**Kick-off memo: LFTAS towed sonar body with stern launch frame and winch**

A naval integrator fits out trials ships and needs a low-frequency active sonar that one ship can stream, tow and recover by itself. We supply the finned towed body and all its deck gear. Expect two sets a year.

**Given by the customer**
- Three free-flooded ring projectors, each 480 mm across, 290 mm high and 135 kg, fed at 3 kV. They must sound evenly all round the horizon.
- An armoured 30 mm tow cable with ribbon fairing; its outer 60 m carry 75 mm fairing. Wheels and drum may not bend it below 1,000 mm diameter.
- A receiving array, bought separately, which plugs into the body and streams from its tail.
- Ship's supplies: 440 V three-phase, 90 kW; oil at 210 bar, 150 l/min.
- Clear deck 15 m long and 6 m wide, drilled for M30 bolts to our plan. It slopes down at 42° over the last 1.06 m before the transom.

**Targets**
- Depth 300 m, with pressure housings tested to 45 bar; 400 m of cable out.
- Working tow load 100 kN, up to 8 knots, with the cable trailing up to 50° from plumb.
- Haul in 100 kN at 0.5 m/s or faster.
- Handle 3,000 kg, undrained water included, and lower it at least 2 m aft of the transom.
- The body, without its lines, fits a hangar bay 3.2 m long, 2.2 m wide and 2.8 m high.
- At most 20 t on deck.
- On passage everything stays locked without oil or power, in seas that add half its weight in any direction.
- Outdoors in salt spray, −10 to 45 °C, deck electrics to IP56.
- Stop buttons within reach at the frame and at the winch halt all motion and transmission.

**Price:** €1.4 million a set, without projectors and cable.

Processes and suppliers are open.

## Design

## What the sea and the ship ask

Three cases size the gear:

- **Handling:** 3,000 kg × 9.81 = 29.4 kN, held far outboard.
- **Tow:** 100 kN on the cable. Turned through 90° at most at the outboard sheave, it loads that sheave with up to 141 kN.
- **Passage:** 1.5 times the weight, with no oil.

The body floods, so of its hollow parts only the electronics housing resists depth.

## Choosing the layout

| Question | Taken | Alternative | Why it loses |
|---|---|---|---|
| Projector column | Upright, 1,050 mm high | Lying fore and aft | Its beam is not even round the horizon |
| Launch gear | Frame with an elbow | One hinge, same 4.1 m reach | On passage the body hangs 1.3 m higher |
| Holding the body | Cradle with lock pins | Free on the cable | 29.4 kN swings beside the transom |
| Tail | Two fins in a V | Four fins in a cross | The lower fin stands where the array's lines hang |
| Winch drive | Electric | Hydraulic | 100 kN × 0.5 m/s at 210 bar takes 143 l/min before losses; with them it passes the ship's 150 |
| Hull skin | Vacuum-formed ASA | Hand-laid glass | More labour on every hull, against the price aim |

## A body that hangs level and pulls down

The rings stand between rubber pads and steel carriers on four M20 rods. Two 8 mm shells close round them. A 316 shoe below, with a solid-tipped cast nose, keeps the body upright. Wings set 3° nose-down pull it under. The tow pin sits over the estimated centre of mass.

The tow pin is 60 mm. Half the load, 50 kN, acts 45 mm from the middle of the boss: 2.25 kNm / 21.1 cm³ = 107 MPa, about half the yield of 316.

At 8 knots a stalled fin of 0.71 m² sees about 6.2 kN. Three 48 mm aluminium spars carry it at 74 MPa where they leave the root plate. Welding softens 6061-T6 to roughly 115 MPa there.

The aluminium boom is bolted to the steel frame through an acetal gasket and insulating sleeves, and has its own anode. Without them the two metals form a cell.

The canister is titanium, 228 mm outside and 200 mm inside. At 45 bar its bore sees 2 × 4.5 × 114² / (114² − 100²) = 39 MPa. The 14 mm wall is there for the M6 cap screws.

## Five drives and their margins

| Axis | Available | Needed |
|---|---|---|
| Main frame, 90° | 2 × 335 kN × 0.518 m = 347 kNm at the shortest lever | At most 321 kNm, estimated |
| Elbow, 35° up and 55° down | 2 × 422 kN × 0.242 m = 204 kNm | At most 166 kNm, estimated |
| Cradle, ±60° | 2 × 30 = 60 kNm | 29.4 × 2.2 × sin 30° = 32 kNm for the body 30° from plumb, its centre estimated |
| Winch | 81 kNm at the drum | 100 kN × 0.7185 m = 72 kNm on the top layer |
| Level wind | 20 kN | 100 × sin 3.9° = 6.8 kN |

The cradle's ±60° is measured against the arms and serves to keep the body plumb as they move. A loaded cradle may not lean that far: 60° from plumb, the body alone asks 56 kNm, before the cradle's own weight. The control therefore stops frame, arms and cradle once a loaded cradle is 30° from plumb, as read from their position sensors, and then lets them move only back toward plumb. The model has the cradle's sensor, but not yet those of frame and arms.

The main cylinders move the frame at 3°/s. With a 0.878 m lever they take at most 140 l/min. The cradle, turning as fast to stay plumb, adds 9 before losses. That uses up the ship's 150, so the frame must slow there. Frame and arms cannot both run at full speed.

For towing, the arms stand 41° above horizontal. With the cable plumb, the sheave's load then passes almost through the elbow, and the frame leans on its outboard stops. Little is left for the cylinders.

## Keeping the cable round

Both sheaves carry the cable at 1,200 mm diameter. An acetal-lined shoe of the same radius takes over when the cable trails, up to 60°.

The drum's axis is 12 m forward of the transom. The level wind is 7.26 m from the deck sheave and leads the cable 492 mm to each side, a fleet angle of 3.9°. With the winch at 8 m it would be 8.6°.

A 75 kW motor drives through a 180:1, 120 kNm reducer. The drum turns at 8.22 rpm, so even the bottom layer, at 615 mm radius, hauls at 0.53 m/s. A ratio of 160:1 would haul at 0.60 m/s, but give only the 72 kNm that the top layer asks, with nothing left for sheave friction. Two callipers hold 2 × 60 kN × 0.81 m = 97 kNm on the drum itself.

## Catching and locking the body

Flared guides catch the body's pointed cheeks up to 120 mm off centre, and forks level them. Two switches must see the cheeks seated before four 50 mm pins close by spring.

On passage the body rests on a chock and two 70 mm pins lock the frame. We estimate 106 kNm about the hinge: × 1.5 / (2 × 0.33 m) = 240 kN a pin. This counts a vertical sea; a fore-and-aft one is still to be worked out. Full cylinder pressure could put over 1,100 kN on each, so the main cylinders get oil only while both pins are seen parked. Arms and cradle need steel locks as well, with the same hold on their oil; the loads on these locks have still to be worked out.

## Made twice a year

Two sets pay for no dies. The formed shells need plugs, the shoe nose a pattern and one bent liner a simple form. Nearly everything else that we make is plate, stock or turned work.

| Pieces | Material | Process | What it asks of the shape |
|---|---|---|---|
| Base, frame, arms, winch | S355, painted | Laser-cut, sawn, welded | Bores finished in line after welding, with 4 mm of stock a side in hubs |
| Cradle, load frame, shoe | 316 | Laser-cut, sawn, bent, welded | Shims at the cradle's flanges take up weld error |
| Cross tube | S355 | Tube bending | 420 mm bend radius |
| Large pins | 42CrMo4, chromed | Turned | Lead-in at the end |
| Bushes | Phosphor bronze | Turned | Flange takes side load |
| Hull and fin skins | ASA | Vacuum-formed | Draft, split at the middle plane |
| Shoe nose | 316 | Sand-cast | Solid tip carries the riser |
| Boom, fin spars | 6061-T6 | Sawn, welded | Spars pass through the boom wall |
| Canister | Titanium grade 2 | Turned | Two O-rings at each end |

The 20 t limit favours boxes over solid sections. The deck beam under the frame has 12 mm walls from under the pivot posts out to the girders, and 8 mm walls between.

Cylinders, actuators, reducer, motors, callipers, bearings, slip ring and wet connectors are bought complete.

## Lines across moving joints

Steel pipes run along the girders and the frame, and hoses along the arms, with loops at the main hinge, elbow and heads. The model has their clamps, not yet the lines. The tow cable ends in a resin socket on the yoke. A tail leads to the junction box, then to the tuning unit and rings. Four leads leave the hull for plugs behind the shoe; a fifth socket parks the end of the array's umbilical.

## Building and opening it

1. Weld, bore and paint the base, frame, arms and winch.
2. Pin the frame and fit its cylinders; then hang the arms, with their actuators already in the heads, and the cradle.
3. Bolt the shoe under the load frame, fit the tested canister, stack the rings over the shoe's bolts, bolt on the tail, and close the shells last.
4. Set the winch, reeve the cable and haul the body into the forks.

For service the shells unscrew, and the canister draws out aft with the shoe's end plate.

## Check against the brief

The model that follows does not yet have the locks for arms and cradle, the position sensors of frame and arms, or the pipes and hoses, and is not released until it does.

| Target | Verdict |
|---|---|
| All-round sound | Upright column; to be tested, as is the 3 kV insulation |
| Receiving array | Tail eye and sockets drawn; its drag and plug are to be asked of the buyer |
| 300 m, 45 bar | 39 MPa in the canister wall, yield 275; seals to be tested. Tuning unit and junction box must be filled with oil or resin |
| 400 m of cable | Met: 33 turns × 12.1 m in three layers + 60 m = 459 m wound, less 16 m across the deck |
| Cable bend | Met on wheels, drum and shoe: 1,200 mm or more. Small guide rollers, 90 and 100 mm, also deflect it; to be tested, and changed for curved shoes if they harm it |
| Tow 100 kN | To be tested, see below |
| 8 knots | Fin spars 74 MPa; steadiness to be tested |
| 50° trail | The shoe guides the cable to 60°; its strength is to be tested |
| Haul 100 kN at 0.5 m/s | 0.53 m/s at worst; 81 kNm for the 72 kNm of the top layer leaves 12% for sheave friction; to be tested, at 50° trail too, where the cable also turns 36° on the shoe. At a friction of 0.2 that adds 13%, so the top layer falls short and the ratio must change: 190:1 gives 85 kNm and 0.50 m/s, with about 4% left for sheave friction |
| 3,000 kg | Main frame margin 8% on an estimate, before pressure loss; to be worked out from real weights, with a larger bore if short, and to be tested |
| 2 m aft | Met at the tow point: 2.6 m with the arms level. The shoe's nose is then 1.89 m aft; if the buyer counts from there, the arms must grow 0.12 m |
| Hangar bay | Met: 2.83 × 1.87 × 2.40 m |
| Deck area | Met: winch ends at 12.96 m; 2.33 m from the centreline at most. M30 holes drawn; bolt loads to be worked out |
| 20 t | First estimate 15 t, piece by piece nearer 17 t; to be weighed |
| 90 kW | Met for the deck gear: motors give 76.5 kW and draw about 82 kW at 93% efficiency; the transmitter's draw has yet to be added |
| Passage | Frame pins in a vertical sea: 120 kN × 67 mm / 33.7 cm³ = 240 MPa, yield 650; not met for arms and cradle, which rely on shut holding valves; to be tested once they lock |
| Climate, IP56 | To be tested |
| Stops | Four buttons, two at the frame and two at the winch; to be tested |
| Price | Not costed; formed ASA, cut plate and stock sections serve it |

**Weak spots.**
- **Cross tube in tow:** if the side struts take all 71 kN a side, it sees 110 MPa. If the middle posts take half, it sees 166 MPa; if they take all, 1.1 m in from the middle of each arm, 71 kN × 1.1 m / 354 cm³ = 221 MPa. This last case sets its size of 168.3 × 25 mm: a tube of 140 × 16 mm is about 75 kg lighter, but with 174 cm³ it would see 449 MPa, beyond yield. The same 71 kN runs through each actuator's shaft and bearings, whose side load the supplier has still to confirm. This joint gets the first proof load.
- **Deck box:** we estimate 250 MPa where it meets the girders, yield 355. Fatigue of these welds is to be worked out before release.
- **Boring after welding:** it needs portable or larger machines.
- **Passage:** about 2.1 m of tail stays outboard of the transom. Whether it may is a question to the buyer.

design.py (build123d, millimetres) builds the pieces and their assembly, and ends with product, the parts list, where each made piece names the folder of its shop programs. Part 1 of 6:

FILE: design.py
"""LFTAS towed sonar body with its cradle, stern launch frame, sheave post and winch."""

import math
from functools import cache

from build123d import *

# x points forward, y to port, z up. Heights count from the deck. Places in the side view are (x, z).

# ---- Axes
MAIN_AXIS = (1560, 1200)  # A1
ELBOW = (-290, 680)  # A2
ARM_LENGTH, ARM_ANGLE = 2250, 139  # to A3
LIMB = 1340  # middle plane of each limb
FRAME_SWING, ARM_UP, ARM_DOWN, CRADLE_SWING = 90, 35, 55, 60
LATCH_STROKE, YOKE_FORE, YOKE_AFT, CABLE_OUT, WIND_TRAVEL = 80, 70, 20, 400000, 520
STOW_FRAME, STOW_ARM = 25, 34  # in transit the body stands on its chock and the frame is pinned

# ---- Pins, bushes and bosses; the pins are of bar that is sold quenched and tempered, and their bores are cut in line after welding
PIN, PIN_PLAY, PIN_BORE, PIN_HEAD, PIN_HEAD_H, PIN_CIRCLE = 100, 0.1, 100.1, 170, 15, 138
BOSS, BOSS_L, JIG_PLAY, WELD_GAP = 170, 40, 0.2, 0.2
HUB, HUB_L, BUSH, BUSH_L, BUSH_FLANGE, BUSH_LIP, PRESS = 180, 330, 120, 70, 160, 6, 0.09
BUSH_SHRINK, GREASE_AT, BORE_STOCK = 0.1, 85, 4  # what the press takes off a bush's bore, the nipple from the hub's end, and the stock a side for boring in line
FORK = HUB_L / 2 + BUSH_LIP + 1  # inner face of the bosses beside a hub
THRUST_T = 6  # beside the hubs of the main frame and the deck sheave, shims are ground to the gaps that welding leaves, from 1 to 11
MAIN_FORK = HUB_L / 2 + BUSH_LIP + THRUST_T + 0.5
EYE_FORK = 110  # inner face of the bosses beside a cylinder's eye
CLEAR = {3: 3.4, 4: 4.5, 6: 6.6, 8: 9, 10: 11, 12: 13.5, 16: 17.5, 20: 22, 30: 33}
PITCH = {3: 0.5, 4: 0.7, 6: 1, 8: 1.25, 10: 1.5, 12: 1.75, 16: 2, 18: 2.5, 20: 2.5}
HEXAGON = {8: (13, 5.3), 10: (16, 6.4), 12: (18, 7.5), 16: (24, 10), 20: (30, 12.5), 30: (46, 18.7)}
SINK = 2.24  # ISO 10642 head, in diameters
EDGE_BREAK = 0.5  # it is ground off the cut edges that a hand meets; plates up to 300 long are tumbled instead

# ---- Deck base
GIRDER_Y, GIRDER_H, GIRDER_W, GIRDER_T, GIRDER_WEB, GIRDER_END = 1640, 400, 160, 20, 15, 3750
DROOP, DROOP_TOP, DROOP_BOTTOM, DROOP_END = 42, 338, 709, -20
FOOT_BOLTS = [(x, y) for x in (1260, 1410, 2050, 2930, 3570, 3690) for y in (-46, 46)]  # 12 x M30, beside the cross beams
DECK_BEAM = dict(type="box", w=500, h=GIRDER_H - 2 * GIRDER_T, wall=12, r=20)
MIDDLE_BEAM, POST_BOX_FROM = {**DECK_BEAM, "wall": 8}, 1090  # the posts' torque goes outward to the girders, so the beam is lighter between them
BEAM_TOP = GIRDER_H - GIRDER_T
POST_BEAM_X, PEDESTAL_X, POST_T, POST_WEB_X, POST_WEB_T = 1730, 3250, 25, 1755, 12
POST_REACH, POST_HAUNCH, POST_RIB_T = 220, 50, 15  # each post straddles the beam, so far down its walls and so far beyond them, over a diaphragm
PEDESTAL_H, PEDESTAL_W, PEDESTAL_L, PEDESTAL_WALL, PEDESTAL_RIB_H = 680, 640, 560, 230, 270
TRUNNION, TRUNNION_W, LUG_T, DIAPHRAGM_Y = (3300, 1370), 320, 25, 150
HOUSING, HOUSING_FLANGE, HOUSING_CIRCLE, LUG_TOP, LUG_HALF = 170, 270, 225, 150, 200
FACING, PILOT_PLAY = 3, 0.1  # what is faced off a seat after welding, and the play of a spigot in its bore
CLAMP_HOLE, LUG_CLAMPS = 7, [(0, -200), (0, -380), (0, -560)]  # a lug is screwed down through them to be faced
STOP_BEAM, STOP_AT, STOP_PAD = dict(type="box", w=180, h=180, wall=10, r=20), (240, 595), (140, 200, 20)  # it bears the frame with both cylinders at full pressure
STOP_RIB_T, STOP_RIB_IN = 10, 40  # diaphragms under and over each pad
TOWER, TOWER_X, TOWER_Y, TOWER_H, TOWER_BARS = dict(type="box", w=160, h=160, wall=8, r=20), 3090, 430, 3900, (2230, 3700)
DECK_SHEAVE = (3640, 2830)
TOWER_FLAT_T, KNEE_W, KNEE_FOOT, STAY_W, STAY_ROOT = 12, 60, 1300, 90, 2950
HORN, HORN_R, HORN_FOOT, HORN_FLARE, HORN_GAP = 50, 95, 2970, 25, 15  # the cable lifts off the deck sheave as the frame rises, and rollers on two horns lead it back in
ROLLER, ROLLER_L, ROLLER_AXLE, ROLLER_FROM, ROLLER_REACH, ROLLER_TOE, ROLLER_LUG_T = 100, 500, 40, 40, 100, 13, 15
STOW_PIN, STOW_HEAD, STOW_R, STOW_ANGLE, STOW_PARK = 70, 130, 330, -80, (1670, 690)
SWITCH, SWITCH_L, SWITCH_GAP, STOW_SWITCH_Y = 18, 70, 4, 135  # proximity switches
GIRDER_CLAMPS, HOSE_BRACKET = (1130, 1570, 2010, 2450), (50, 115, 10)
MANIFOLD, CONTROL_BOX, STOP_BUTTON_Z, STOP_POST_X = (3300, -150), (3300, 170), 1300, 3690

# ---- Main frame
TOP_PIN, ROD_PIN, BARREL_PIN = (410, 2100), (970, 1850), (1300, 1030)
CHEEK_T, MAST_PLATE_T, MAST_IN, CHORD_IN = 15, 8, 120, 180
MAST_AFT, MAST_FORE = ((520, 1880), (715, 1000)), ((890, 1620), (910, 1090))
CROSS_BEAM, CROSS_AT = dict(type="box", w=280, h=240, wall=8, r=20), (240, 363)
CHOCK_X, CHOCK_TOP, CHOCK_Y = -60, (150, 240, 12), 80  # under the shoe's forward rib
CHORD_BAR, CHORD_BAR_ENDS = dict(type="box", w=80, h=60, wall=5, r=10), ((170, 350), (660, 706))
VALVE_BLOCK, VALVE_ANGLE, VALVE_FOOT = (900, 790), 36, 22
HANGER_W, HANGER_T, HANGER_KINKS, HANGER_WEB = 250, 20, (1000, 1390), 640
HANGER_LOW, HANGER_TOP = FORK + BOSS_L + 1 + HANGER_T, EYE_FORK - 1  # outer faces

# ---- Cylinders for 210 bar: bore, rod and barrel
MAIN_CYLINDER, ELBOW_CYLINDER = (180, 110, 210), (160, 100, 195)
EYE, EYE_W, EYE_SPACER = 200, 120, 130  # round a spherical plain bearing GE 100
MAIN_NOSE, MAIN_TAIL, MAIN_ROD = 1040, 900, 1540
ELBOW_NOSE, ELBOW_ROD = 1060, 1010
PISTON_L, GLAND_L = 80, 80
PIPE_PITCH, PIPE_RISE = 28, 18  # in their clamps

# ---- Arms: x runs from the elbow to the head, +y is the belly
ARM_W, ARM_T, ARM_SKIN, DOUBLER_T, BELLY, BACK, SEAM = 300, 12, 8, 10, 230, -270, 1945
ARM_IN = ARM_W - 2 * ARM_T
TAIL_PIN = (-464, 187)
HEAD = [(SEAM, BELLY), (2320, BELLY), (2470, 85), (2470, -100), (2335, BACK), (2185, BACK), (2040, -190), (SEAM, -190)]
HEAD_RIM_T, HEAD_RIM_R, COVER_T = 8, 16, 6
HEAD_SCREWS = [(1985, -130), (1985, -20), (1985, 90), (2010, 196), (2110, 196), (2210, 196), (2305, 196), (2372, 135), (2436, 70), (2436, -10), (2436, -88), (2378, -162), (2318, -236), (2200, -236), (2085, -175)]
HATCH_X, HATCH = 1205, (520, 410, 125)
PORT_COVER_X, PORT_COVER = 2140, (330, 250, 15)
ACTUATOR, ACTUATOR_L, ACTUATOR_CIRCLE, ACTUATOR_PILOT, ACTUATOR_SEAT = 330, 260, 270, 190, 400
DOWEL, DOWELS = 20, 8  # ISO 2338 m6 in reamed holes: they carry the torque into the cross tube
SPLINE, SPLINE_BORE, SPLINE_TEETH, SPLINE_FLOAT = 110, 100, 20, 0.5
HOSE_HOLE_X, HOSE_HOLE = 1795, 92
BAR, BAR_WALL, BAR_L, BAR_FLAT, BAR_RISE, BAR_TILT = 130, 6, 2760, 250, 345, 120
BAR_SEATS, BAR_BOLT = (40, 130), 60  # from the bar's ends, and from its middle line
LIFTING_EYE_X = 2260
COLLAR, COLLAR_L = dict(type="tube", d=220, wall=6), 60
BELLY_SCREWS, BELLY_SCREW_Y = [first + 175 * k for first in (-80, 1290) for k in range(3)], 85  # they blank tapped holes for fittings inside the arm

# ---- Cradle: from its pivot
TUBE, TUBE_WALL, TUBE_R, CRANK = 168.3, 25, 420, 90
TUBE_PATH = [(-935, 0), (-660, 0), (-340, CRANK), (340, CRANK), (660, 0), (935, 0)]
FLANGE, FLANGE_T, FLANGE_Y, FLANGE_CIRCLE, FLANGE_HUB, FLANGE_L = 280, 30, 945, 230, 170, 105
SHIM_T = 4  # each shim is ground to the gap and the slope that are measured at assembly
SADDLE_DROP, SADDLE_T, CAP_T = 104, 15, 10
SIDE_BEAM, SIDE_Y, SIDE_Z, SIDE_AFT, SIDE_FORE = dict(type="box", w=100, h=180, wall=5, r=10), 340, -1135, -640, 445
SIDE_IN, SIDE_OUT = SIDE_Y - SIDE_BEAM["w"] / 2, SIDE_Y + SIDE_BEAM["w"] / 2
SIDE_TOP, SIDE_BOTTOM = SIDE_Z + SIDE_BEAM["h"] / 2, SIDE_Z - SIDE_BEAM["h"] / 2
MID_POST, MID_X = dict(type="box", w=150, h=100, wall=6, r=10), 35
MID_IN = SIDE_IN - MID_POST["h"]
STRUT, STRUT_X, STRUT_TOP_Y = dict(type="box", w=90, h=120, wall=5, r=10), 40, 790
AFT_POST, AFT_FOOT, AFT_LEAN, AFT_POST_L = dict(type="box", w=130, h=80, wall=6, r=10), (-405, -1180), 12, 1110
AFT_IN = SIDE_IN - AFT_POST["h"]
TIE, BRACE, RAIL = dict(type="tube", d=70, wall=4), dict(type="tube", d=60, wall=4), dict(type="tube", d=50, wall=4)
LINER_T, AFT_LINER, MID_LINER = 20, (290, 800), (150, 600)
BACK_BEAM, BACK_AT = dict(type="box", w=100, h=150, wall=5, r=10), 185  # up the aft posts
STEADY_W, STEADY_T, STEADY_NOSE = 100, 5, 107
STEADY_LEG = dict(type="box", w=60, h=120, wall=5, r=10)  # it bears on the boom
RAIL_PATH, RAIL_R, RAIL_FLARE, RAIL_RUNG, RAIL_FOOT = [(-430, 0), (-290, 250), (130, 540), (370, 440), (420, 0)], 100, 26, 300, 70
HOOD = [(-640, SIDE_TOP), (-580, -850), (-450, -850), (-330, SIDE_TOP)]
LATCH_X, LATCH_ZS, LATCH_PIN, LATCH_SLEEVE, LATCH_TIP, LATCH_PIN_L = -75, (-1010, -1125), 50, 70, 120, 200
LATCH_DISC, LATCH_DISC_T, LATCH_SEAT_T, LATCH_CIRCLE, LATCH_BOLTS = 270, 20, 12, 230, 39
LATCH_BUSH, LATCH_BUSH_L, LATCH_HOLE, LOCK_HOLE = 55, 40, 56, 52  # the last is in the tow cheeks
GUIDE_T, GUIDE_W, GUIDE_R, GUIDE_KNEE, GUIDE_TOP, GUIDE_FLARE, GUIDE_LIP = 20, 370, 30, -1180, -880, 30, 237  # it catches a body that hangs 120 to one side
SEAT_Z, SEAT_R, SEAT_ANGLE, SEAT_PLAY = -945, 60, 25, 0.5  # the tips of the tow cheeks, and the forks that they are hauled into
TARGET, TARGET_T, TARGET_Z, SEAT_SWITCH_Y, SWITCH_LUG_Z = 50, 12, -959, 122, -935  # each seat switch looks down on a tab of its tow cheek, so side play does not change its gap
SHEAVE_PITCH, SHEAVE, SHEAVE_GAP, SHEAVE_T, TREAD, TREAD_T = 1200, 1360, 100, 6, 1140, 8
SHEAVE_HOLE, SHEAVE_CIRCLE, SPOKES, SPOKE_T = 190, 680, 6, 6
TOW_CABLE, TOW_FAIRING, GROOVE_R, TROUGH_R, TROUGH_AT, TROUGH_FLANK = 30, 75, 16, 39, 628, 8  # a trough takes the fairing below the rim, and a groove in its floor beds the bare cable
KEEPER_Z, KEEPER_GAP = -260, 12
TRAIL_MEETS, TRAIL_SPAN, TRAIL_ARC, TRAIL_END = 14, 380, (10, 60), 20  # the trail at which the cable meets its shoe, how far from the sheave, and the shoe's arc and flat ends
TRAIL_W, TRAIL_T, TRAIL_LINER_T, TRAIL_LIP = 170, 10, 15, 30
TOW_X = LATCH_X  # over the body's centre of mass, so that it hangs level
CRADLE_SHEAVE = (TOW_X + SHEAVE_PITCH / 2, -560)

# ---- Towed body: from the point below the cradle's pivot that is level with the middle of the hull
BODY_DROP = 2056
HULL_TOP, HULL_BOTTOM, HULL_AFT, HULL_WALL = 660, -600, -960, 8
TRIM = 0.15  # gap at each trimmed edge of a formed shell
HULL_NOSE, HULL_NOSE_Z, HULL_CHIN, HULL_WIDEST = 505, 250, 105, 70
HULL_HALF, HULL_REAR, HULL_RAKE, HULL_DRAFT = (300, 320), -430, 0.29, 4
REAR_HALF, REAR_CORNER, FLARE, FLARE_FROM, FLARE_H = (190, 152), (45, 135), 420, 150, 520
FAIRING_FORE, FAIRING_HUMP, FAIRING_WALL, FAIRING_SCREWS = -300, 70, 8, (-548, -498)
RIM_SCREW_Z, RIM_SLOPES, RIM_PAD, FAIRING_VENT, FRONT_T = 685, (23.5, 32.5), 24, (-590, 12), 5  # the fairing's rim is screwed where it has these slopes, and a wall shuts its front
PLATE_T, DECK_Z, KEEL_Z = 20, 625, -570
TOP_SCREWS, KEEL_SCREWS, REAR_SCREWS = (-890, -760, -560, -340, -120, 100, 290, 430), (-340, -130, 90, 270), (-430, -290, -150, -10, 130)
FRAME_POST, REAR_POST_Y, NOSE_POST_X = dict(type="round", d=50), 120, 345
LEAD_HOLE, LEAD_SPREAD = (-58, -290, 64), 9  # y, z and a diameter that passes a plug beside three leads
PLUG_HOLE = (-58, -200, 32)
FLOAT_HOLE, WASHER, WASHER_T = 13, 25, 3  # the shells grow and shrink under rubber-faced washers
STEM_ZS, STEM_Y, STEM_SPLAY = (-180, 90, 360), 45, 15
FLOOD_HOLE, FIN_DRAIN_X, WING_FLOOD, GUSSET_Y = 20, -1950, 250, 60  # fins and wings flood, so depth does not crush them
TOW_Z, TOW_PIN, TOW_BUSH, TOW_HUB, TOW_CHEEK_IN, TOW_CIRCLE = 800, 60, 70, 100, 145, 88
TOW_BOSS, TOW_BOSS_L, TOW_STOP, TOW_STOP_R = 115, 35, dict(type="round", d=40), 105
YOKE_IN, YOKE_T, YOKE_TAIL, SOCKET_Z, SOCKET_L, RESIN_L, STIFFENER_L = 40, 15, 50, 150, 160, 110, 210
STACK_X, RING, RING_BORE, RING_H, RINGS, ISOLATOR, ISOLATOR_H, CARRIER_T, TIE_SPREAD = 70, 480, 380, 290, 3, 50, 25, 10, (110, 105)
RING_PITCH = RING_H + 2 * ISOLATOR_H + CARRIER_T
TUNER_X, TUNER, TUNER_H, JUNCTION_X, JUNCTION = -400, 220, 340, 15, (160, 160, 100)
BOOM, BOOM_WALL, BOOM_Z, BOOM_END, BOOM_CIRCLE = 350, 6, 604, -1880, 280
GASKET_T, BOLT_SLEEVE, BOOM_ANODE = 3, 20, (-115, 0)  # they keep the aluminium tail from forming a cell with the steel frame
FIN_CANT, FIN_ROOT, FIN_TIP, FIN_TRAIL, FIN_LEAD, FIN_THICK, FIN_WALL = 30, 180, 970, -2170, (-1200, -1332), 0.14, 5
FIN_SPAR, FIN_SPARS, FIN_SPAR_FROM, FIN_MID, EYE_X = dict(type="round", d=48), (-1420, -1580, -1740), 70, 570, -1465
FIN_GAP = 2  # skins, ribs and tip are all ASA, and move freely over the aluminium root
BLEND_FROM, BLEND_TO, BLEND_FLARE = 140, 210, 24  # a fillet of elastic compound fairs each fin into the boom
SHOE_W, SHOE_H, SHOE_T, SHOE_R, SHOE_TOP, SHOE_AFT, SHOE_FORE = 680, 270, 10, 90, -610, -450, 230
SHOE_Z = SHOE_TOP - SHOE_H / 2
NOSE_L, NOSE_WALL, NOSE_TIP, NOSE_FULLNESS = 425, 20, 210, (0.85, 0.42)  # the solid tip balances the tail
SHOE_BOLTS = [(x, y) for x in (-300, -170, 40, 170) for y in (-170, 170)]
SHOE_RIBS, END_SCREWS = (SHOE_AFT, -70), [(y, z) for y in (-270, -150, 150, 270) for z in (-90, 90)]
CAN, CAN_BORE, CAN_L, CAP_H, SPIGOT, ORING, CAP_CIRCLE = 228, 200, 400, 20, 30, 3.53, 214
BOARD, BOARD_HOLES, STANDOFF = (100, 90, 1.6), [(x, y) for x in (-45, 45) for y in (-40, 40)], 15
BOARD_PLUGS = [(-42, -27), (-42, -9), (-42, 9), (-42, 27), (0, 36), (42, 12), (42, -14)]
SHELF, SHELF_ZS, PLUG_X, PLUG_YS = (130, 640, 70), (-690, -878), -525, (-153, -51, 51, 153)
ARRAY_PLUG_Y = 250
WING_LEAD, WING_Z, WING_PITCH, WING_STUB, WING_TIP, WING_T = 222, -753, 3, 460, 925, 2  # the wings are welded at their pitch, with no bolted setting
WING_SPAR, WING_SPARS, RIB_T = dict(type="round", d=36), (170, 330), 10
END_PLATE = [(120, 80, 70), (-790, 40, 45), (-600, -95, 300), (-40, -135, 160), (120, -40, 60)]
ANODE, ANODE_YS, ANODE_XS = (150, 60, 35), (-190, 190), (-260, 100)

# ---- Winch, from the drum's axis
WINCH = (12000, 1000)  # so far forward that the fleet angle at the deck sheave stays under 4 degrees
DRUM, DRUM_T, DRUM_W, DRUM_FLANGE, DRUM_CORE = 1200, 25, 1000, 1700, dict(type="tube", d=245, wall=20)
THIN_LAYERS, LAYER_PITCH = 3, 27  # ribbon-faired cable, under one layer with the thick fairing
STUB, STUB_NECK, STUB_COLLAR, COLLAR_T, STUB_BEVEL, STUB_SPIGOT, JOURNAL, PILOT, PILOT_L = 180, 200, 244, 35, 14, 60, 200, 280, 12
WINCH_IN, WINCH_T, WINCH_SEAT_T, WINCH_AFT, WINCH_FORE, WINCH_TOP, WINCH_RIB_X = 670, 12, 22, -1300, 930, 950, 360
WINCH_TIE, WINCH_TIES = dict(type="box", w=120, h=120, wall=5, r=10), [(-1220, -880), (850, -880), (850, 430), (-1220, 230)]
REDUCER_CIRCLE, BEARING_CIRCLE, GEAR_RATIO, REDUCER_L, MOTOR_L, MOTOR_CIRCLE, MOTOR_H = 560, 440, 180, 720, 720, 500, 280
POWER_BOX, POWER_SIZE, WINCH_STOP_X = (-830, -480), (480, 380, 250), -700
MOTOR_KEY, SCREW_KEY, SLIP_KEY = (20, 42.4, 125), (12, 23.3, 80), (14, 28.8, 45)  # DIN 6885: width, floor of the hub's keyway from the axis, length
SCREW_HOUSING_L, SCREW_PROUD, ANVIL_WAY = 52, 3, 54  # the lead screw's end stands out of its open bearing housing, where an anvil backs it while the motor is pressed on
WIND_X, WIND_Z, WIND_BAR, WIND_SPREAD, WIND_LEAD, WIND_CIRCLE, CARRIAGE_W, CARRIAGE_L = -1100, 540, 65, 130, 16, 140, 260, 300


# ---- Sketches and features
def polar(radius, angle, about=(0, 0)):
    return (about[0] + radius * math.cos(math.radians(angle)), about[1] + radius * math.sin(math.radians(angle)))


def heading(a, b):
    return math.degrees(math.atan2(b[1] - a[1], b[0] - a[0]))


def swung(spot, angle, about):
    return polar(math.dist(about, spot), heading(about, spot) + angle, about)


def circle_of(count, d, start=0.0, about=(0, 0)):
    return [polar(d / 2, start + 360 * k / count, about) for k in range(count)]


def rounded_path(corners, closed):
    """Lines through corners (x, y), and an arc at each corner (x, y, radius)."""
    spots, turns = [Vector(c[0], c[1]) for c in corners], []
    for k, (corner, at) in enumerate(zip(corners, spots)):
        if len(corner) < 3:
            turns.append([at])
            continue
        back, on = (spots[k - 1] - at).normalized(), (spots[(k + 1) % len(spots)] - at).normalized()
        half, r = math.radians(back.get_angle(on)) / 2, corner[2]
        turns.append([at + back * (r / math.tan(half)), at + (back + on).normalized() * (r / math.sin(half) - r), at + on * (r / math.tan(half))])
    edges = []
    for k, turn in enumerate(turns):
        if len(turn) == 3:
            edges.append(Edge.make_three_point_arc(*turn))
        following = turns[(k + 1) % len(turns)][0]
        if (closed or k + 1 < len(turns)) and (following - turn[-1]).length > 1e-6:
            edges.append(Edge.make_line(turn[-1], following))
    return Wire(edges)


def filled(wire):
    face = Face(wire)
    return face if face.normal_at().Z > 0 else -face


def outline(*corners):
    return filled(rounded_path(corners, True))


def oblong(w, h, r=0, at=(0, 0)):
    return outline(*[(at[0] + i * w / 2, at[1] + j * h / 2, *([r] if r else [])) for i, j in ((-1, -1), (1, -1), (1, 1), (-1, 1))])


def disc(d, at=(0, 0)):
    return Face(Wire.make_circle(d / 2, Plane((*at, 0))))


def discs(d, spots):
    return [disc(d, at) for at in spots]


def half_section(*corners):
    """The face that is revolved about Z, from corners (radius, z)."""
    return Plane.XZ * outline(*corners)


def sleeve(outer, inner, length, edge=1.0):
    a, b = inner / 2, outer / 2
    return half_section((a + edge, 0), (b - edge, 0), (b, edge), (b, length - edge), (b - edge, length), (a + edge, length), (a, length - edge), (a, edge))


def headed_pin(d, length, head, head_h):
    """The head stands on z = 0; the shank points to -z and ends in a lead-in."""
    r = (d - PIN_PLAY) / 2
    return half_section((0, -length), (r - 2, -length), (r, 4 - length), (r, 0), (head / 2, 0), (head / 2, head_h - 2), (head / 2 - 2, head_h), (0, head_h))


def flanged_bush(bore, seat, length, flange, lip):
    """The flange stands on z = 0; the seat points to -z."""
    a, b = bore / 2, (seat + PRESS) / 2
    return half_section((a + 0.5, -length), (b - 0.5, -length), (b, 1.5 - length), (b, 0), (flange / 2, 0), (flange / 2, lip), (a + 1, lip), (a, lip - 1), (a, 0.5 - length))


def spun(*corners):
    return Solid.revolve(half_section(*corners), 360, Axis.Z)


def tapped(m, depth):
    """A blind thread from z = 0 downward, with its tapping hole."""
    core, end = (m - PITCH[m]) / 2, -depth - 3 * PITCH[m]
    return spun((0, 0), (m / 2, 0), (m / 2, -depth), (core, -depth), (core, end), (0, end - core * math.tan(math.radians(31))))


def countersunk(m, depth):
    """A clearance hole whose countersink takes an ISO 10642 head flush with z = 0."""
    head, r = SINK * m / 2, CLEAR[m] / 2
    return spun((0, 2), (head + 2, 2), (r, r - head), (r, -depth), (0, -depth))


def drilled(d, depth):
    return spun((0, 2), (d / 2, 2), (d / 2, -depth), (0, -depth))


def splined(cutter):
    """The same cutter in spline faces, for cutting into a lofted wall."""
    return cutter.transform_geometry(Matrix())


def rims(side, filled_to):
    """A plate's outline and windows. Round holes up to a size are left out: screws, pins and hubs fill them."""
    return [side.outer_wire(), *(window for window in side.inner_wires() if len(window.edges()) > 1 or 2 * window.edge().radius > filled_to)]


def cut_edges(plate, filled_to=HUB + 1):
    """The edges round both sides of a flat plate, or both ends of a tube that is sawn square."""
    sides = plate.faces().filter_by(Plane.XY).group_by(Axis.Z)
    return [edge for side in [*sides[0], *sides[-1]] for rim in rims(side, filled_to) for edge in rim.edges()]


def strip_edges(piece, strip):
    """The edges round both sides of a bent strip."""
    flats = [face for k in range(len(strip.flats)) for face in piece.faces().filter_by(strip.leg(k)) if face.area > 1.1 * strip.t * face.bounding_box().size.Z]
    bends = [face for face in piece.faces().filter_by(GeomType.CYLINDER) if face.axis_of_rotation.is_parallel(Axis.Z)]
    edges = [edge for face in dict.fromkeys(flats + bends) for edge in face.outer_wire().edges()]
    return [edge for edge in edges if edges.count(edge) == 1]


def outer_edges(piece, strip):
    """The edges round the outside of a strip that is welded into a closed section."""
    path = Wire.combine(strip.edges(0))[0]
    return [edge for edge in strip_edges(piece, strip) if path.distance_to(tuple(edge @ 0.5)[:2]) < strip.t / 2]


def mouths(piece, *sizes):
    """The edges at both ends of the holes of these diameters."""
    return [edge for edge in piece.edges().filter_by(GeomType.CIRCLE) if round(2 * edge.radius, 2) in sizes]


def at_spots(spots, z=0.0, down=False):
    return [Pos(x, y, z) * Rot(180 * down, 0, 0) for x, y in spots]


def placed(shape, places):
    return [place * shape for place in places]


def stock(section):
    """The cross section of a bar or tube."""
    if section["type"] == "box":
        w, h, wall, r = (section[k] for k in ("w", "h", "wall", "r"))
        return oblong(w, h, r) - oblong(w - 2 * wall, h - 2 * wall, r - wall)
    return disc(section["d"]) - disc(section["d"] - 2 * section["wall"]) if "wall" in section else disc(section["d"])


def span(a, b, across):
    """The plane at a whose Z runs to b, with X toward across."""
    along, across = (Vector(b) - Vector(a)).normalized(), Vector(across)
    return Plane(a, x_dir=across - along * across.dot(along), z_dir=along)


def mitred(section, a, b, first, last, across=None):
    """A length of stock along Z that reaches from a to b, sawn square to first and to last."""
    frame, length = span(a, b, across or first), (Vector(b) - Vector(a)).length
    with BuildPart() as part:
        extrude(Pos(0, 0, -300) * stock(section), length + 600)
        for z, normal, keep in ((0, first, Keep.TOP), (length, last, Keep.BOTTOM)):
            way = frame.to_local_coords(frame.origin + Vector(normal))
            split(bisect_by=Plane((0, 0, z), z_dir=way * math.copysign(1, way.Z)), keep=keep)
    return part.part


class Strip:
    """Sheet of thickness t, bent in the XY plane: legs are lengths and (angle, inner radius) in turn. The sheet lies left of its path, and left turns are positive."""

    def __init__(self, t, legs, start=(0, 0), angle=0.0):
        self.t, self.legs, self.flats, self.arcs = t, legs, [], []
        at = start
        for leg in legs:
            if isinstance(leg, tuple):
                turn, r = leg
                hand, r = math.copysign(90, turn), r + t * (turn > 0)
                centre = polar(r, angle + hand, at)
                self.arcs.append([(polar(r, angle - hand + turn * k / 2, centre), angle + turn * k / 2) for k in range(3)])
                at, angle = self.arcs[-1][-1]
            else:
                self.flats.append([(at, angle), (polar(leg, angle, at), angle)])
                at = self.flats[-1][1][0]

    @classmethod
    def through(cls, t, r, corners):
        ways = [heading(a, b) for a, b in zip(corners, corners[1:])]
        turns = [(b - a + 180) % 360 - 180 for a, b in zip(ways, ways[1:])]
        setback = [0, *((r + t * (turn > 0)) * math.tan(math.radians(abs(turn) / 2)) for turn in turns), 0]
        legs = []
        for k, (a, b) in enumerate(zip(corners, corners[1:])):
            legs += [math.dist(a, b) - setback[k] - setback[k + 1], *([(turns[k], r)] if k < len(turns) else [])]
        return cls(t, legs, corners[0], ways[0])

    def edges(self, inset):
        moved = lambda run: [polar(inset, angle + 90, at) for at, angle in run]
        return [Edge.make_line(*moved(run)) for run in self.flats] + [Edge.make_three_point_arc(*moved(run)) for run in self.arcs]

    def section(self):
        ends = [Edge.make_line(at, polar(self.t, angle + 90, at)) for at, angle in (self.flats[0][0], self.flats[-1][1])]
        return filled(Wire.combine(self.edges(0) + self.edges(self.t) + ends)[0])

    def inside(self, inset):
        """The area that a nearly closed strip goes round."""
        ends = [polar(inset, angle + 90, at) for at, angle in (self.flats[0][0], self.flats[-1][1])]
        return filled(Wire.combine(self.edges(inset) + [Edge.make_line(*ends)])[0])

    def leg(self, k):
        """The plane of flat k: X along it, Z through the sheet."""
        at, angle = self.flats[k][0]
        return Plane((*at, 0), x_dir=(*polar(1, angle), 0), z_dir=(*polar(1, angle + 90), 0))


def outward(surface, v, u):
    du, dv = surface(v, u + 1e-5) - surface(v, u - 1e-5), surface(v + 0.05, u) - surface(v - 0.05, u)
    return du.normalized().cross(dv.normalized()).normalized()


def lofted(surface, stations, runs, axis, inset=0.0):
    """The solid under surface(station, u), or under the skin that lies inset inside it. Each whole step of u is one spline of so many points."""
    rows = []
    for v in stations:
        def spot(u):
            way = outward(surface, v, u)
            if v in (stations[0], stations[-1]):
                way = way - Vector(axis) * way.dot(Vector(axis))
                way = way / way.length**2
            return surface(v, u) - way * inset
        lines = [[spot(k + i / (count - 1)) for i in range(count)] for k, count in enumerate(runs)]
        rows.append(Wire([*(Edge.make_spline(line, parameters=list(range(len(line)))) for line in lines), Edge.make_line(lines[-1][-1], lines[0][0])]))
    return Solid.make_loft(rows)


def steps(first, last, count):
    return [first + (last - first) * k / (count - 1) for k in range(count)]


def block(low, high):
    return Solid.make_box(*(b - a for a, b in zip(low, high)), Plane(low))


def grommet(hole):
    """A rubber sleeve for a hole whose mouth lies at z = 0."""
    r = hole / 2 - 0.1
    with BuildPart() as part:
        revolve(half_section((r - 4, -14), (r, -14), (r, 0), (r + 6, 0), (r + 6, 4), (r - 2, 4), (r - 4, 2)))
    return part.part


def hexagon_bolt(m, length):
    flats, high = HEXAGON[m]
    with BuildPart() as part:
        extrude(outline(*circle_of(6, flats / math.cos(math.radians(30)))), high)
        extrude(disc(m), -length)
    return part.part


def countersunk_screw(m, length):
    head = SINK * m / 2
    with BuildPart() as part:
        revolve(half_section((0, 0), (head, 0), (m / 2, m / 2 - head), (m / 2, -length), (0, -length)))
        extrude(outline(*circle_of(6, 0.72 * m)), -0.44 * m, mode=Mode.SUBTRACT)
    return part.part


def cap_screw(m, length, head):
    with BuildPart() as part:
        revolve(half_section((0, m), (head / 2, m), (head / 2, 0), (m / 2, 0), (m / 2, -length), (0, -length)))
        extrude(Pos(0, 0, m) * outline(*circle_of(6, 0.96 * m)), -0.55 * m, mode=Mode.SUBTRACT)
    return part.part


# ---- Places
SIDES = (-1, 1)  # starboard, port
LIMBS = [s * LIMB for s in SIDES]


def upright(y, t=0.0, at=(0, 0), angle=0.0):
    """A side-view piece of thickness t, with its middle at y."""
    return Pos(at[0], y + t / 2, at[1]) * Rot(90, 0, 0) * Rot(0, 0, angle)


def athwart(at, y, way=1, angle=0.0):
    """Z points to port (way 1) or to starboard (-1), and X rises by angle in the side view."""
    x, z = polar(1, angle)
    return Plane((at[0], y, at[1]), x_dir=(x, 0, z), z_dir=(0, way, 0)).location


def transverse(x, y=0.0, z=0.0, way=1):
    """Z points forward (way 1) or aft (-1), and Y points up."""
    return Plane((x, y, z), x_dir=(0, way, 0), z_dir=(way, 0, 0)).location


def pairs(inner, t, middles=LIMBS, **where):
    """Two side-view plates about each middle plane."""
    return [upright(y + s * (inner + t / 2), t, **where) for y in middles for s in SIDES]


def facing(at, reach, middles=LIMBS, angle=0.0):
    """Two round pieces that look away from each middle plane."""
    return [athwart(at, y + s * reach, s, angle) for y in middles for s in SIDES]


def outboard(at, reach, angle=0.0):
    return [athwart(at, s * (LIMB + reach), s, angle) for s in SIDES]


def on(places, inner):
    return [a * b for a in places for b in inner]


def slope(along, down):
    """A place on the drooping end of the base."""
    return polar(down, DROOP - 90, polar(along, DROOP))


def on_arm(x, y):
    return polar(y, ARM_ANGLE + 90, polar(x, ARM_ANGLE, ELBOW))


PIVOT = on_arm(ARM_LENGTH, 0)  # A3
CRADLE = Pos(PIVOT[0], 0, PIVOT[1])
BODY = CRADLE * Pos(0, 0, -BODY_DROP)
DECK = Pos(0, 0, BODY_DROP - PIVOT[1] - SHOE_TOP + SHOE_H + ANODE[2])  # the deck lies so far above the foot of the towed body
DRUM_AT = Pos(WINCH[0], 0, WINCH[1])
PIN_SCREWS = circle_of(4, PIN_CIRCLE, 45)
BOSS_HOLE, HUB_HOLE = BOSS + WELD_GAP, HUB + 2 * WELD_GAP


# ---- Pins, bushes, bosses and sheaves, shared by all the large joints
def make_boss():
    with BuildPart() as part:
        revolve(sleeve(BOSS, PIN_BORE, BOSS_L))
        extrude(discs(12, PIN_SCREWS), BOSS_L, mode=Mode.SUBTRACT)
    return part.part


NIPPLE_AT = Pos(HUB / 2, 0, GREASE_AT) * Rot(0, 90, 0)
NIPPLE_L = 5.5


def make_hub():
    with BuildPart() as part:
        revolve(sleeve(HUB, BUSH, HUB_L, 1.5))
        add(NIPPLE_AT * drilled(10, (HUB - BUSH) / 2 + 3), mode=Mode.SUBTRACT)
    return part.part


def make_grease_nipple():  # it fills the room between two bushes
    with BuildPart() as part:
        revolve(half_section((0, -NIPPLE_L), (5, -NIPPLE_L), (5, 0), (2.4, 0), (2.4, 6), (3.25, 8), (2, 10.5), (0, 10.5)))
        extrude(outline(*circle_of(6, 12.7)), 3)
    return part.part


def make_bush():
    with BuildPart() as part:
        revolve(flanged_bush(PIN + BUSH_SHRINK, BUSH, BUSH_L, BUSH_FLANGE, BUSH_LIP))
    return part.part


def make_thrust_shim():
    with BuildPart() as part:
        extrude(disc(BUSH_FLANGE) - disc(PIN + 0.5), THRUST_T)
    return part.part


def flanged_pin(length):
    with BuildPart() as part:
        revolve(headed_pin(PIN, length, PIN_HEAD, PIN_HEAD_H))
        extrude(discs(CLEAR[12], PIN_SCREWS), PIN_HEAD_H, mode=Mode.SUBTRACT)
    return part.part


def make_main_pin():
    return flanged_pin(2 * (MAIN_FORK + BOSS_L))


def make_elbow_pin():
    return flanged_pin(2 * HANGER_LOW)


def make_cylinder_pin():
    return flanged_pin(2 * (EYE_FORK + BOSS_L))


def make_load_pin():
    with BuildPart() as part:
        add(flanged_pin(2 * (FORK + BOSS_L)))
        extrude(disc(24), PIN_HEAD_H + 25)
    return part.part


def make_sheave_cheek():
    with BuildPart() as part:
        extrude(disc(SHEAVE) - disc(HUB_HOLE) - discs(SHEAVE_HOLE, circle_of(SPOKES, SHEAVE_CIRCLE, 15)), SHEAVE_T)
        chamfer(cut_edges(part), EDGE_BREAK)
    return part.part


SPOKE_PLACES = [Rot(0, 0, 15 + 360 * (k + 0.5) / SPOKES) * Rot(90, 0, 0) * Pos(0, 0, -SPOKE_T / 2) for k in range(SPOKES)]


def make_sheave_spoke():  # it makes one box of the cheeks against side lead, and is welded through the holes beside it
    root, tip = HUB / 2, TREAD / 2 - TREAD_T - WELD_GAP / 2
    with BuildPart() as part:
        extrude(oblong(tip - root, SHEAVE_GAP, at=((tip + root) / 2, 0)), SPOKE_T)
    return part.part


def make_sheave_tread():
    with BuildPart() as part:
        extrude(disc(TREAD) - disc(TREAD - 2 * TREAD_T), SHEAVE_GAP)
    return part.part


GROOVE_AT = (SHEAVE_PITCH - TOW_CABLE) / 2 + GROOVE_R
FAIRED_R = TROUGH_AT - TROUGH_R + TOW_FAIRING / 2  # where the middle of the fairing rides


def make_sheave_lining():
    seat, rim, apex = TREAD / 2, SHEAVE / 2, TROUGH_AT - TROUGH_R / math.sin(math.radians(TROUGH_FLANK))
    mouth = (rim - apex) * math.tan(math.radians(TROUGH_FLANK))
    with BuildPart() as part:
        revolve(half_section((seat, -SHEAVE_GAP / 2), (rim, -SHEAVE_GAP / 2), (rim, -mouth), (apex, 0, TROUGH_R), (rim, mouth), (rim, SHEAVE_GAP / 2), (seat, SHEAVE_GAP / 2)))
        revolve(Plane.XZ * disc(2 * GROOVE_R, (GROOVE_AT, 0)), mode=Mode.SUBTRACT)
    return part.part


def diaphragm(section, window, t):
    """A plate that is welded across the inside of a box section."""
    less = 2 * section["wall"] + 2 * WELD_GAP
    with BuildPart() as part:
        extrude(oblong(section["w"] - less, section["h"] - less, section["r"] - less / 2) - window, t)
    return part.part


def proximity_switch(reach):
    """Its lock nut stands on z = 0, and its face lies at -reach."""
    with BuildPart() as part:
        revolve(half_section((0, -reach), (SWITCH / 2, -reach), (SWITCH / 2, SWITCH_L - reach - 10), (5, SWITCH_L - reach), (0, SWITCH_L - reach)))
        extrude(outline(*circle_of(6, 27.7)), 4)
    return part.part


# ---- Deck base
def droop_line(z, down):
    """A line of the girder, from its drooping end over the knee to its forward end."""
    knee = (z + down * math.cos(math.radians(DROOP))) / math.sin(math.radians(DROOP))
    return [slope(DROOP_END, down), slope(knee, down), (GIRDER_END, z)]


GIRDER_TOP = Strip.through(GIRDER_T, 80, droop_line(GIRDER_H - GIRDER_T, DROOP_TOP + GIRDER_T))
GIRDER_FOOT = Strip.through(GIRDER_T, 80, droop_line(0, DROOP_BOTTOM))
DECK_BEAM_HALF = GIRDER_Y - GIRDER_WEB / 2
PEDESTAL_TOP = PEDESTAL_H + 20
PEDESTAL_RIBS = steps(-PEDESTAL_W / 2 + 20, PEDESTAL_W / 2 - 20, 5)
PEDESTAL_WEB_X = TRUNNION[0] - LUG_HALF - 15
LUG_IN = TRUNNION_W / 2 + 11


def make_girder_web():
    top, foot = droop_line(GIRDER_H - GIRDER_T, DROOP_TOP + GIRDER_T), droop_line(GIRDER_T, DROOP_BOTTOM - GIRDER_T)
    with BuildPart() as part:
        extrude(outline(top[0], (*top[1], 80), top[2], foot[2], (*foot[1], 80 + GIRDER_T), foot[0]), GIRDER_WEB)
        chamfer(cut_edges(part), EDGE_BREAK)
    return part.part


def make_girder_top():
    with BuildPart() as part:
        extrude(GIRDER_TOP.section(), GIRDER_W / 2, both=True)
        chamfer(strip_edges(part, GIRDER_TOP), EDGE_BREAK)
    return part.part


def make_girder_foot():
    with BuildPart() as part:
        extrude(GIRDER_FOOT.section(), GIRDER_W / 2, both=True)
        extrude([Plane.XZ * hole for hole in discs(CLEAR[30], FOOT_BOLTS)], -GIRDER_T, mode=Mode.SUBTRACT)
        chamfer(strip_edges(part, GIRDER_FOOT) + mouths(part, CLEAR[30]), EDGE_BREAK)
    return part.part


def make_deck_beam():
    with BuildPart() as part:
        extrude(stock(MIDDLE_BEAM), 2 * POST_BOX_FROM)
        chamfer(cut_edges(part), EDGE_BREAK)
    return part.part


def make_post_box():  # it is butt-welded to each end of the deck beam
    with BuildPart() as part:
        extrude(stock(DECK_BEAM), DECK_BEAM_HALF - POST_BOX_FROM)
        chamfer(cut_edges(part), EDGE_BREAK)
    return part.part


def make_beam_diaphragm():  # one under each pivot post takes its moment to the four walls of the box
    return diaphragm(DECK_BEAM, oblong(260, 150, 70, (0, -25)), POST_RIB_T)


MANIFOLD_SCREWS = [(x, y) for x in (-110, 110) for y in (-90, 90)]


def make_pedestal_beam():
    spots = [(at[0] + x - PEDESTAL_X, at[1] + y) for at in (MANIFOLD, CONTROL_BOX) for x, y in MANIFOLD_SCREWS]
    with BuildPart() as part:
        extrude(stock(DECK_BEAM), 2 * DECK_BEAM_HALF)
        add([Pos(x, DECK_BEAM["h"] / 2, DECK_BEAM_HALF - y) * Rot(-90, 0, 0) * drilled(12, DECK_BEAM["wall"] + 4) for x, y in spots], mode=Mode.SUBTRACT)
    return part.part


PAD_SCREWS = [(0, -60), (0, 60)]


def make_stop_beam():
    with BuildPart() as part:
        extrude(stock(STOP_BEAM), 2 * DECK_BEAM_HALF)
        add([Pos(0, STOP_BEAM["h"] / 2, DECK_BEAM_HALF + y + d) * Rot(-90, 0, 0) * drilled(6, STOP_BEAM["wall"] + 4) for y in LIMBS for _, d in PAD_SCREWS], mode=Mode.SUBTRACT)
    return part.part


def make_stop_diaphragm():
    return diaphragm(STOP_BEAM, disc(50), STOP_RIB_T)


def make_stop_pad():
    with BuildPart() as part:
        extrude(oblong(*STOP_PAD[:2], 10), STOP_PAD[2])
        add(placed(countersunk(6, STOP_PAD[2]), at_spots(PAD_SCREWS, STOP_PAD[2])), mode=Mode.SUBTRACT)
    return part.part


STOW_LOCK = polar(STOW_R, STOW_ANGLE, MAIN_AXIS)
STOW_EYE = swung(STOW_LOCK, STOW_FRAME, MAIN_AXIS)  # in the frame's tail
STOW_SCREWS = [(-50, 0), (50, 0)]


def make_pivot_post():
    x, z = MAIN_AXIS
    holes = [(at[0] - x, at[1] - z) for at in (STOW_LOCK, STOW_PARK)]
    middle, top, half = POST_BEAM_X - x, BEAM_TOP - z, DECK_BEAM["w"] / 2 + WELD_GAP / 2
    toes = [(middle + s * (half + POST_T), top - POST_REACH) for s in SIDES]
    plate = outline(*toes, (middle + half + POST_HAUNCH, top + 20, 60), (middle + 160, top + 180, 250), (70, 115, 105), (-120, 115, 105), (middle - half - POST_HAUNCH, top, 200))
    with BuildPart() as part:
        extrude(plate - oblong(2 * half, DECK_BEAM["h"], DECK_BEAM["r"], (middle, top - DECK_BEAM["h"] / 2)) - disc(BOSS_HOLE), POST_T)
        extrude(discs(STOW_PIN + 1, holes) + discs(12, [(at[0] + dx, at[1]) for at in holes for dx, _ in STOW_SCREWS]), POST_T, mode=Mode.SUBTRACT)
        chamfer(cut_edges(part, STOW_PIN), EDGE_BREAK)
    return part.part


def make_stow_pin():
    with BuildPart() as part:
        revolve(headed_pin(STOW_PIN, 2 * (FORK + BOSS_L), STOW_HEAD, PIN_HEAD_H))
        extrude(discs(CLEAR[12], STOW_SCREWS), PIN_HEAD_H, mode=Mode.SUBTRACT)
    return part.part


def make_post_web():
    with BuildPart() as part:
        extrude(oblong(2 * BRACKET_IN, 420, at=(0, 210)) - oblong(170, 200, 60, (0, 170)) - disc(SWITCH, (-STOW_SWITCH_Y, STOW_PARK[1] - BEAM_TOP)), POST_WEB_T)
        chamfer(cut_edges(part), EDGE_BREAK)
    return part.part


STOW_REACH = POST_WEB_X - STOW_PARK[0] - STOW_PIN / 2 - SWITCH_GAP


def make_stow_switch():  # the main cylinders get oil only while both switches see their stow pins parked
    return proximity_switch(STOW_REACH)


def make_hose_bracket():
    with BuildPart() as part:
        extrude(oblong(*HOSE_BRACKET[:2]), HOSE_BRACKET[2])
    return part.part


def make_pedestal_wall():
    half, notch, high = PEDESTAL_W / 2, GIRDER_Y - GIRDER_W / 2 - LIMB - 5, PEDESTAL_H - BEAM_TOP
    with BuildPart() as part:
        extrude(outline((-half, 0), (notch, 0), (notch, GIRDER_T), (half, GIRDER_T), (half, high), (-half, high)) - [oblong(100, 170, 12, (x, 165)) for x in steps(-225, 225, 4)], 15)
        chamfer(cut_edges(part), EDGE_BREAK)
    return part.part


def make_pedestal_side():
    with BuildPart() as part:
        extrude(oblong(2 * PEDESTAL_WALL - 30, PEDESTAL_H - GIRDER_H) - oblong(200, 170, 12), 15)
        chamfer(cut_edges(part), EDGE_BREAK)
    return part.part


def make_pedestal_diaphragm():
    with BuildPart() as part:
        extrude(oblong(2 * PEDESTAL_WALL - 30, PEDESTAL_H - BEAM_TOP), 15)
    return part.part


def make_pedestal_plate():
    with BuildPart() as part:
        extrude(oblong(PEDESTAL_L, PEDESTAL_W + 30, 20), 20)
        chamfer(cut_edges(part), EDGE_BREAK)
    return part.part


def make_pedestal_web():
    half = PEDESTAL_W / 2
    with BuildPart() as part:
        extrude(outline((-half, 0), (half, 0), (half, PEDESTAL_RIB_H), (LUG_IN + 30, PEDESTAL_RIB_H + 30, 40), (LUG_IN + 20, 500), (150, 500), (110, 330, 100), (-110, 330, 100), (-150, 500), (-LUG_IN - 20, 500), (-LUG_IN - 30, PEDESTAL_RIB_H + 30, 40), (-half, PEDESTAL_RIB_H)), 15)
        chamfer(cut_edges(part), EDGE_BREAK)
    return part.part


def make_pedestal_rib():
    with BuildPart() as part:
        extrude(outline((0, 0), (0, PEDESTAL_RIB_H - 10), (-25, PEDESTAL_RIB_H - 10), (-110, 25), (-110, 0)), 15)
    return part.part


HOUSING_SCREWS = [polar(HOUSING_CIRCLE / 2, angle) for angle in range(135, 450, 45)]
HOUSING_IN = TRUNNION_W / 2 + 1 + BUSH_LIP
HOUSING_SEAT, SPOT_FACE = LUG_IN + LUG_T - FACING - HOUSING_IN, HOUSING_FLANGE + 10


def trunnion_blank(bore):
    """The barrel's journal drops in through the slot, and the housing's flange ties the slot shut."""
    foot = PEDESTAL_TOP - TRUNNION[1]
    with BuildPart() as part:
        extrude(outline((-LUG_HALF, foot), (LUG_HALF, foot), (LUG_HALF, LUG_TOP, 110), (-LUG_HALF, LUG_TOP, 110)) - disc(bore) - oblong(PIN + 2, LUG_TOP, at=(0, LUG_TOP / 2 + 1)), LUG_T)
    return part.part


def make_trunnion_lug():  # each pair is bored and spot-faced in line after welding
    with BuildPart() as part:
        add(trunnion_blank(HOUSING))
        chamfer(cut_edges(part), EDGE_BREAK)
        extrude(Pos(0, 0, LUG_T) * disc(SPOT_FACE), -FACING, mode=Mode.SUBTRACT)
        extrude(discs(16, HOUSING_SCREWS) + discs(CLAMP_HOLE, LUG_CLAMPS), LUG_T, mode=Mode.SUBTRACT)
        chamfer(mouths(part, 16, CLAMP_HOLE), EDGE_BREAK)
    return part.part


def make_trunnion_housing():
    bore, spigot, flange, face = BUSH / 2, (HOUSING - PILOT_PLAY) / 2, HOUSING_FLANGE / 2, HOUSING_SEAT + PLATE_T
    with BuildPart() as part:
        revolve(half_section((bore + 1, 0), (spigot - 1, 0), (spigot, 1), (spigot, HOUSING_SEAT), (flange - 1, HOUSING_SEAT), (flange, HOUSING_SEAT + 1), (flange, face - 1), (flange - 1, face), (spigot, face), (spigot, BUSH_L - 1), (spigot - 1, BUSH_L), (bore + 1, BUSH_L), (bore, BUSH_L - 1), (bore, 1)))
        extrude(discs(CLEAR[16], HOUSING_SCREWS), face, mode=Mode.SUBTRACT)
    return part.part


STOP_SCREWS = [(0, -27), (0, 27)]

STOP_POST_L = STOP_BUTTON_Z + 60 - GIRDER_H
TOWER_IN, TOWER_FORE, BRACKET_IN = TOWER_Y - TOWER["h"] / 2, TOWER_X + TOWER["w"] / 2, FORK + 10
HORN_Y, HORN_KNEE, HORN_TOP_Y = SHEAVE_GAP / 2 + SHEAVE_T + HORN_GAP + HORN / 2, DECK_SHEAVE[1] + SHEAVE / 2 - 45, TOWER_Y + 40
horn_height = lambda y: HORN_KNEE + (y - HORN_Y) / math.tan(math.radians(HORN_FLARE))
HORN_PATH = [(BRACKET_IN + 100, HORN_FOOT), (HORN_Y, HORN_FOOT, HORN_R), (HORN_Y, HORN_KNEE, HORN_R), (HORN_TOP_Y, horn_height(HORN_TOP_Y))]


def make_stop_post():
    with BuildPart() as part:
        extrude(stock(CHORD_BAR), STOP_POST_L)
        add([Pos(x, CHORD_BAR["h"] / 2, STOP_BUTTON_Z - GIRDER_H + z) * Rot(-90, 0, 0) * drilled(4, 10) for x, z in STOP_SCREWS], mode=Mode.SUBTRACT)
        chamfer(cut_edges(part), EDGE_BREAK)
    return part.part


def make_stop_post_cap():
    with BuildPart() as part:
        extrude(oblong(CHORD_BAR["w"], CHORD_BAR["h"], CHORD_BAR["r"]), 5)
    return part.part


def make_tower_post():
    with BuildPart() as part:
        extrude(stock(TOWER), TOWER_H - BEAM_TOP)
        chamfer(cut_edges(part), EDGE_BREAK)
    return part.part


def make_tower_gusset():  # it carries the post's moment to both webs of the beam
    aft, fore = -TOWER["w"] / 2 + 10, PEDESTAL_X + DECK_BEAM["w"] / 2 - DECK_BEAM["r"] - TOWER_X
    with BuildPart() as part:
        extrude(outline((aft, 0), (fore, 0), (fore, 40), (-aft, 520), (aft, 520)), TOWER_FLAT_T)
        chamfer(cut_edges(part), EDGE_BREAK)
    return part.part


def make_tower_knee():
    top, middle = TOWER_BARS[0] - TOWER["w"] / 2, 30
    with BuildPart() as part:
        extrude(outline((middle, top), (TOWER_IN, KNEE_FOOT), (TOWER_IN, KNEE_FOOT + KNEE_W * (top - KNEE_FOOT) / (TOWER_IN - middle)), (middle + KNEE_W, top)), TOWER_FLAT_T)
        chamfer(cut_edges(part), EDGE_BREAK)
    return part.part


def make_tower_stay():
    foot, head = (TOWER_FORE, STAY_ROOT), (DECK_SHEAVE[0] - HORN / 2, horn_height(TOWER_Y))
    high = STAY_W / math.cos(math.radians(heading(foot, head)))
    with BuildPart() as part:
        extrude(outline((foot[0], foot[1] - high / 2), (head[0], head[1] - high / 2), (head[0], head[1] + 40), (head[0] - 32, head[1] + 40), (foot[0], foot[1] + high / 2)), TOWER_FLAT_T)
        chamfer(cut_edges(part), EDGE_BREAK)
    return part.part


def make_cable_horn():
    with BuildPart() as part:
        sweep(Plane((*HORN_PATH[0], 0), z_dir=(-1, 0, 0)) * disc(HORN), rounded_path(HORN_PATH, False))
    return part.part


def on_horn(s):
    """At the knee of a horn: Z runs up its flare, and X points to its roller."""
    out, up = polar(1, 90 - HORN_FLARE)
    return Plane((DECK_SHEAVE[0], s * HORN_Y, HORN_KNEE), x_dir=(1, 0, 0), z_dir=(0, s * out, up)).location * Rot(0, 0, -s * ROLLER_TOE)


def make_roller_lug():
    with BuildPart() as part:
        extrude(outline((0, -34), (ROLLER_REACH + 21, -20, 18), (ROLLER_REACH + 21, 20, 18), (0, 34)) - disc(HORN + WELD_GAP) - disc(CLEAR[16], (ROLLER_REACH, 0)), ROLLER_LUG_T)
    return part.part


def make_roller_axle():
    with BuildPart() as part:
        extrude(Pos(0, 0, -1) * disc(ROLLER_AXLE), ROLLER_L + 2)
        add(placed(tapped(16, 32), [Pos(0, 0, ROLLER_L + 1), Pos(0, 0, -1) * Rot(180, 0, 0)]), mode=Mode.SUBTRACT)
    return part.part


def make_horn_roller():
    with BuildPart() as part:
        revolve(sleeve(ROLLER, ROLLER_AXLE + 0.1, ROLLER_L, 3))
    return part.part


def make_tower_cap():
    with BuildPart() as part:
        extrude(oblong(TOWER["w"] + 16, TOWER["h"] + 16, 15), 8)
    return part.part


def make_tower_bar():
    with BuildPart() as part:
        extrude(stock(TOWER), 2 * TOWER_Y - TOWER["h"])
        chamfer(cut_edges(part), EDGE_BREAK)
    return part.part


def make_tower_stub():  # the tower is open at the top, where the cable rises out of it
    with BuildPart() as part:
        extrude(stock(TOWER), TOWER_IN - BRACKET_IN)
        chamfer(cut_edges(part), EDGE_BREAK)
    return part.part


def make_stub_end():
    with BuildPart() as part:
        extrude(oblong(TOWER["w"], TOWER["h"], TOWER["r"]), 5)
    return part.part
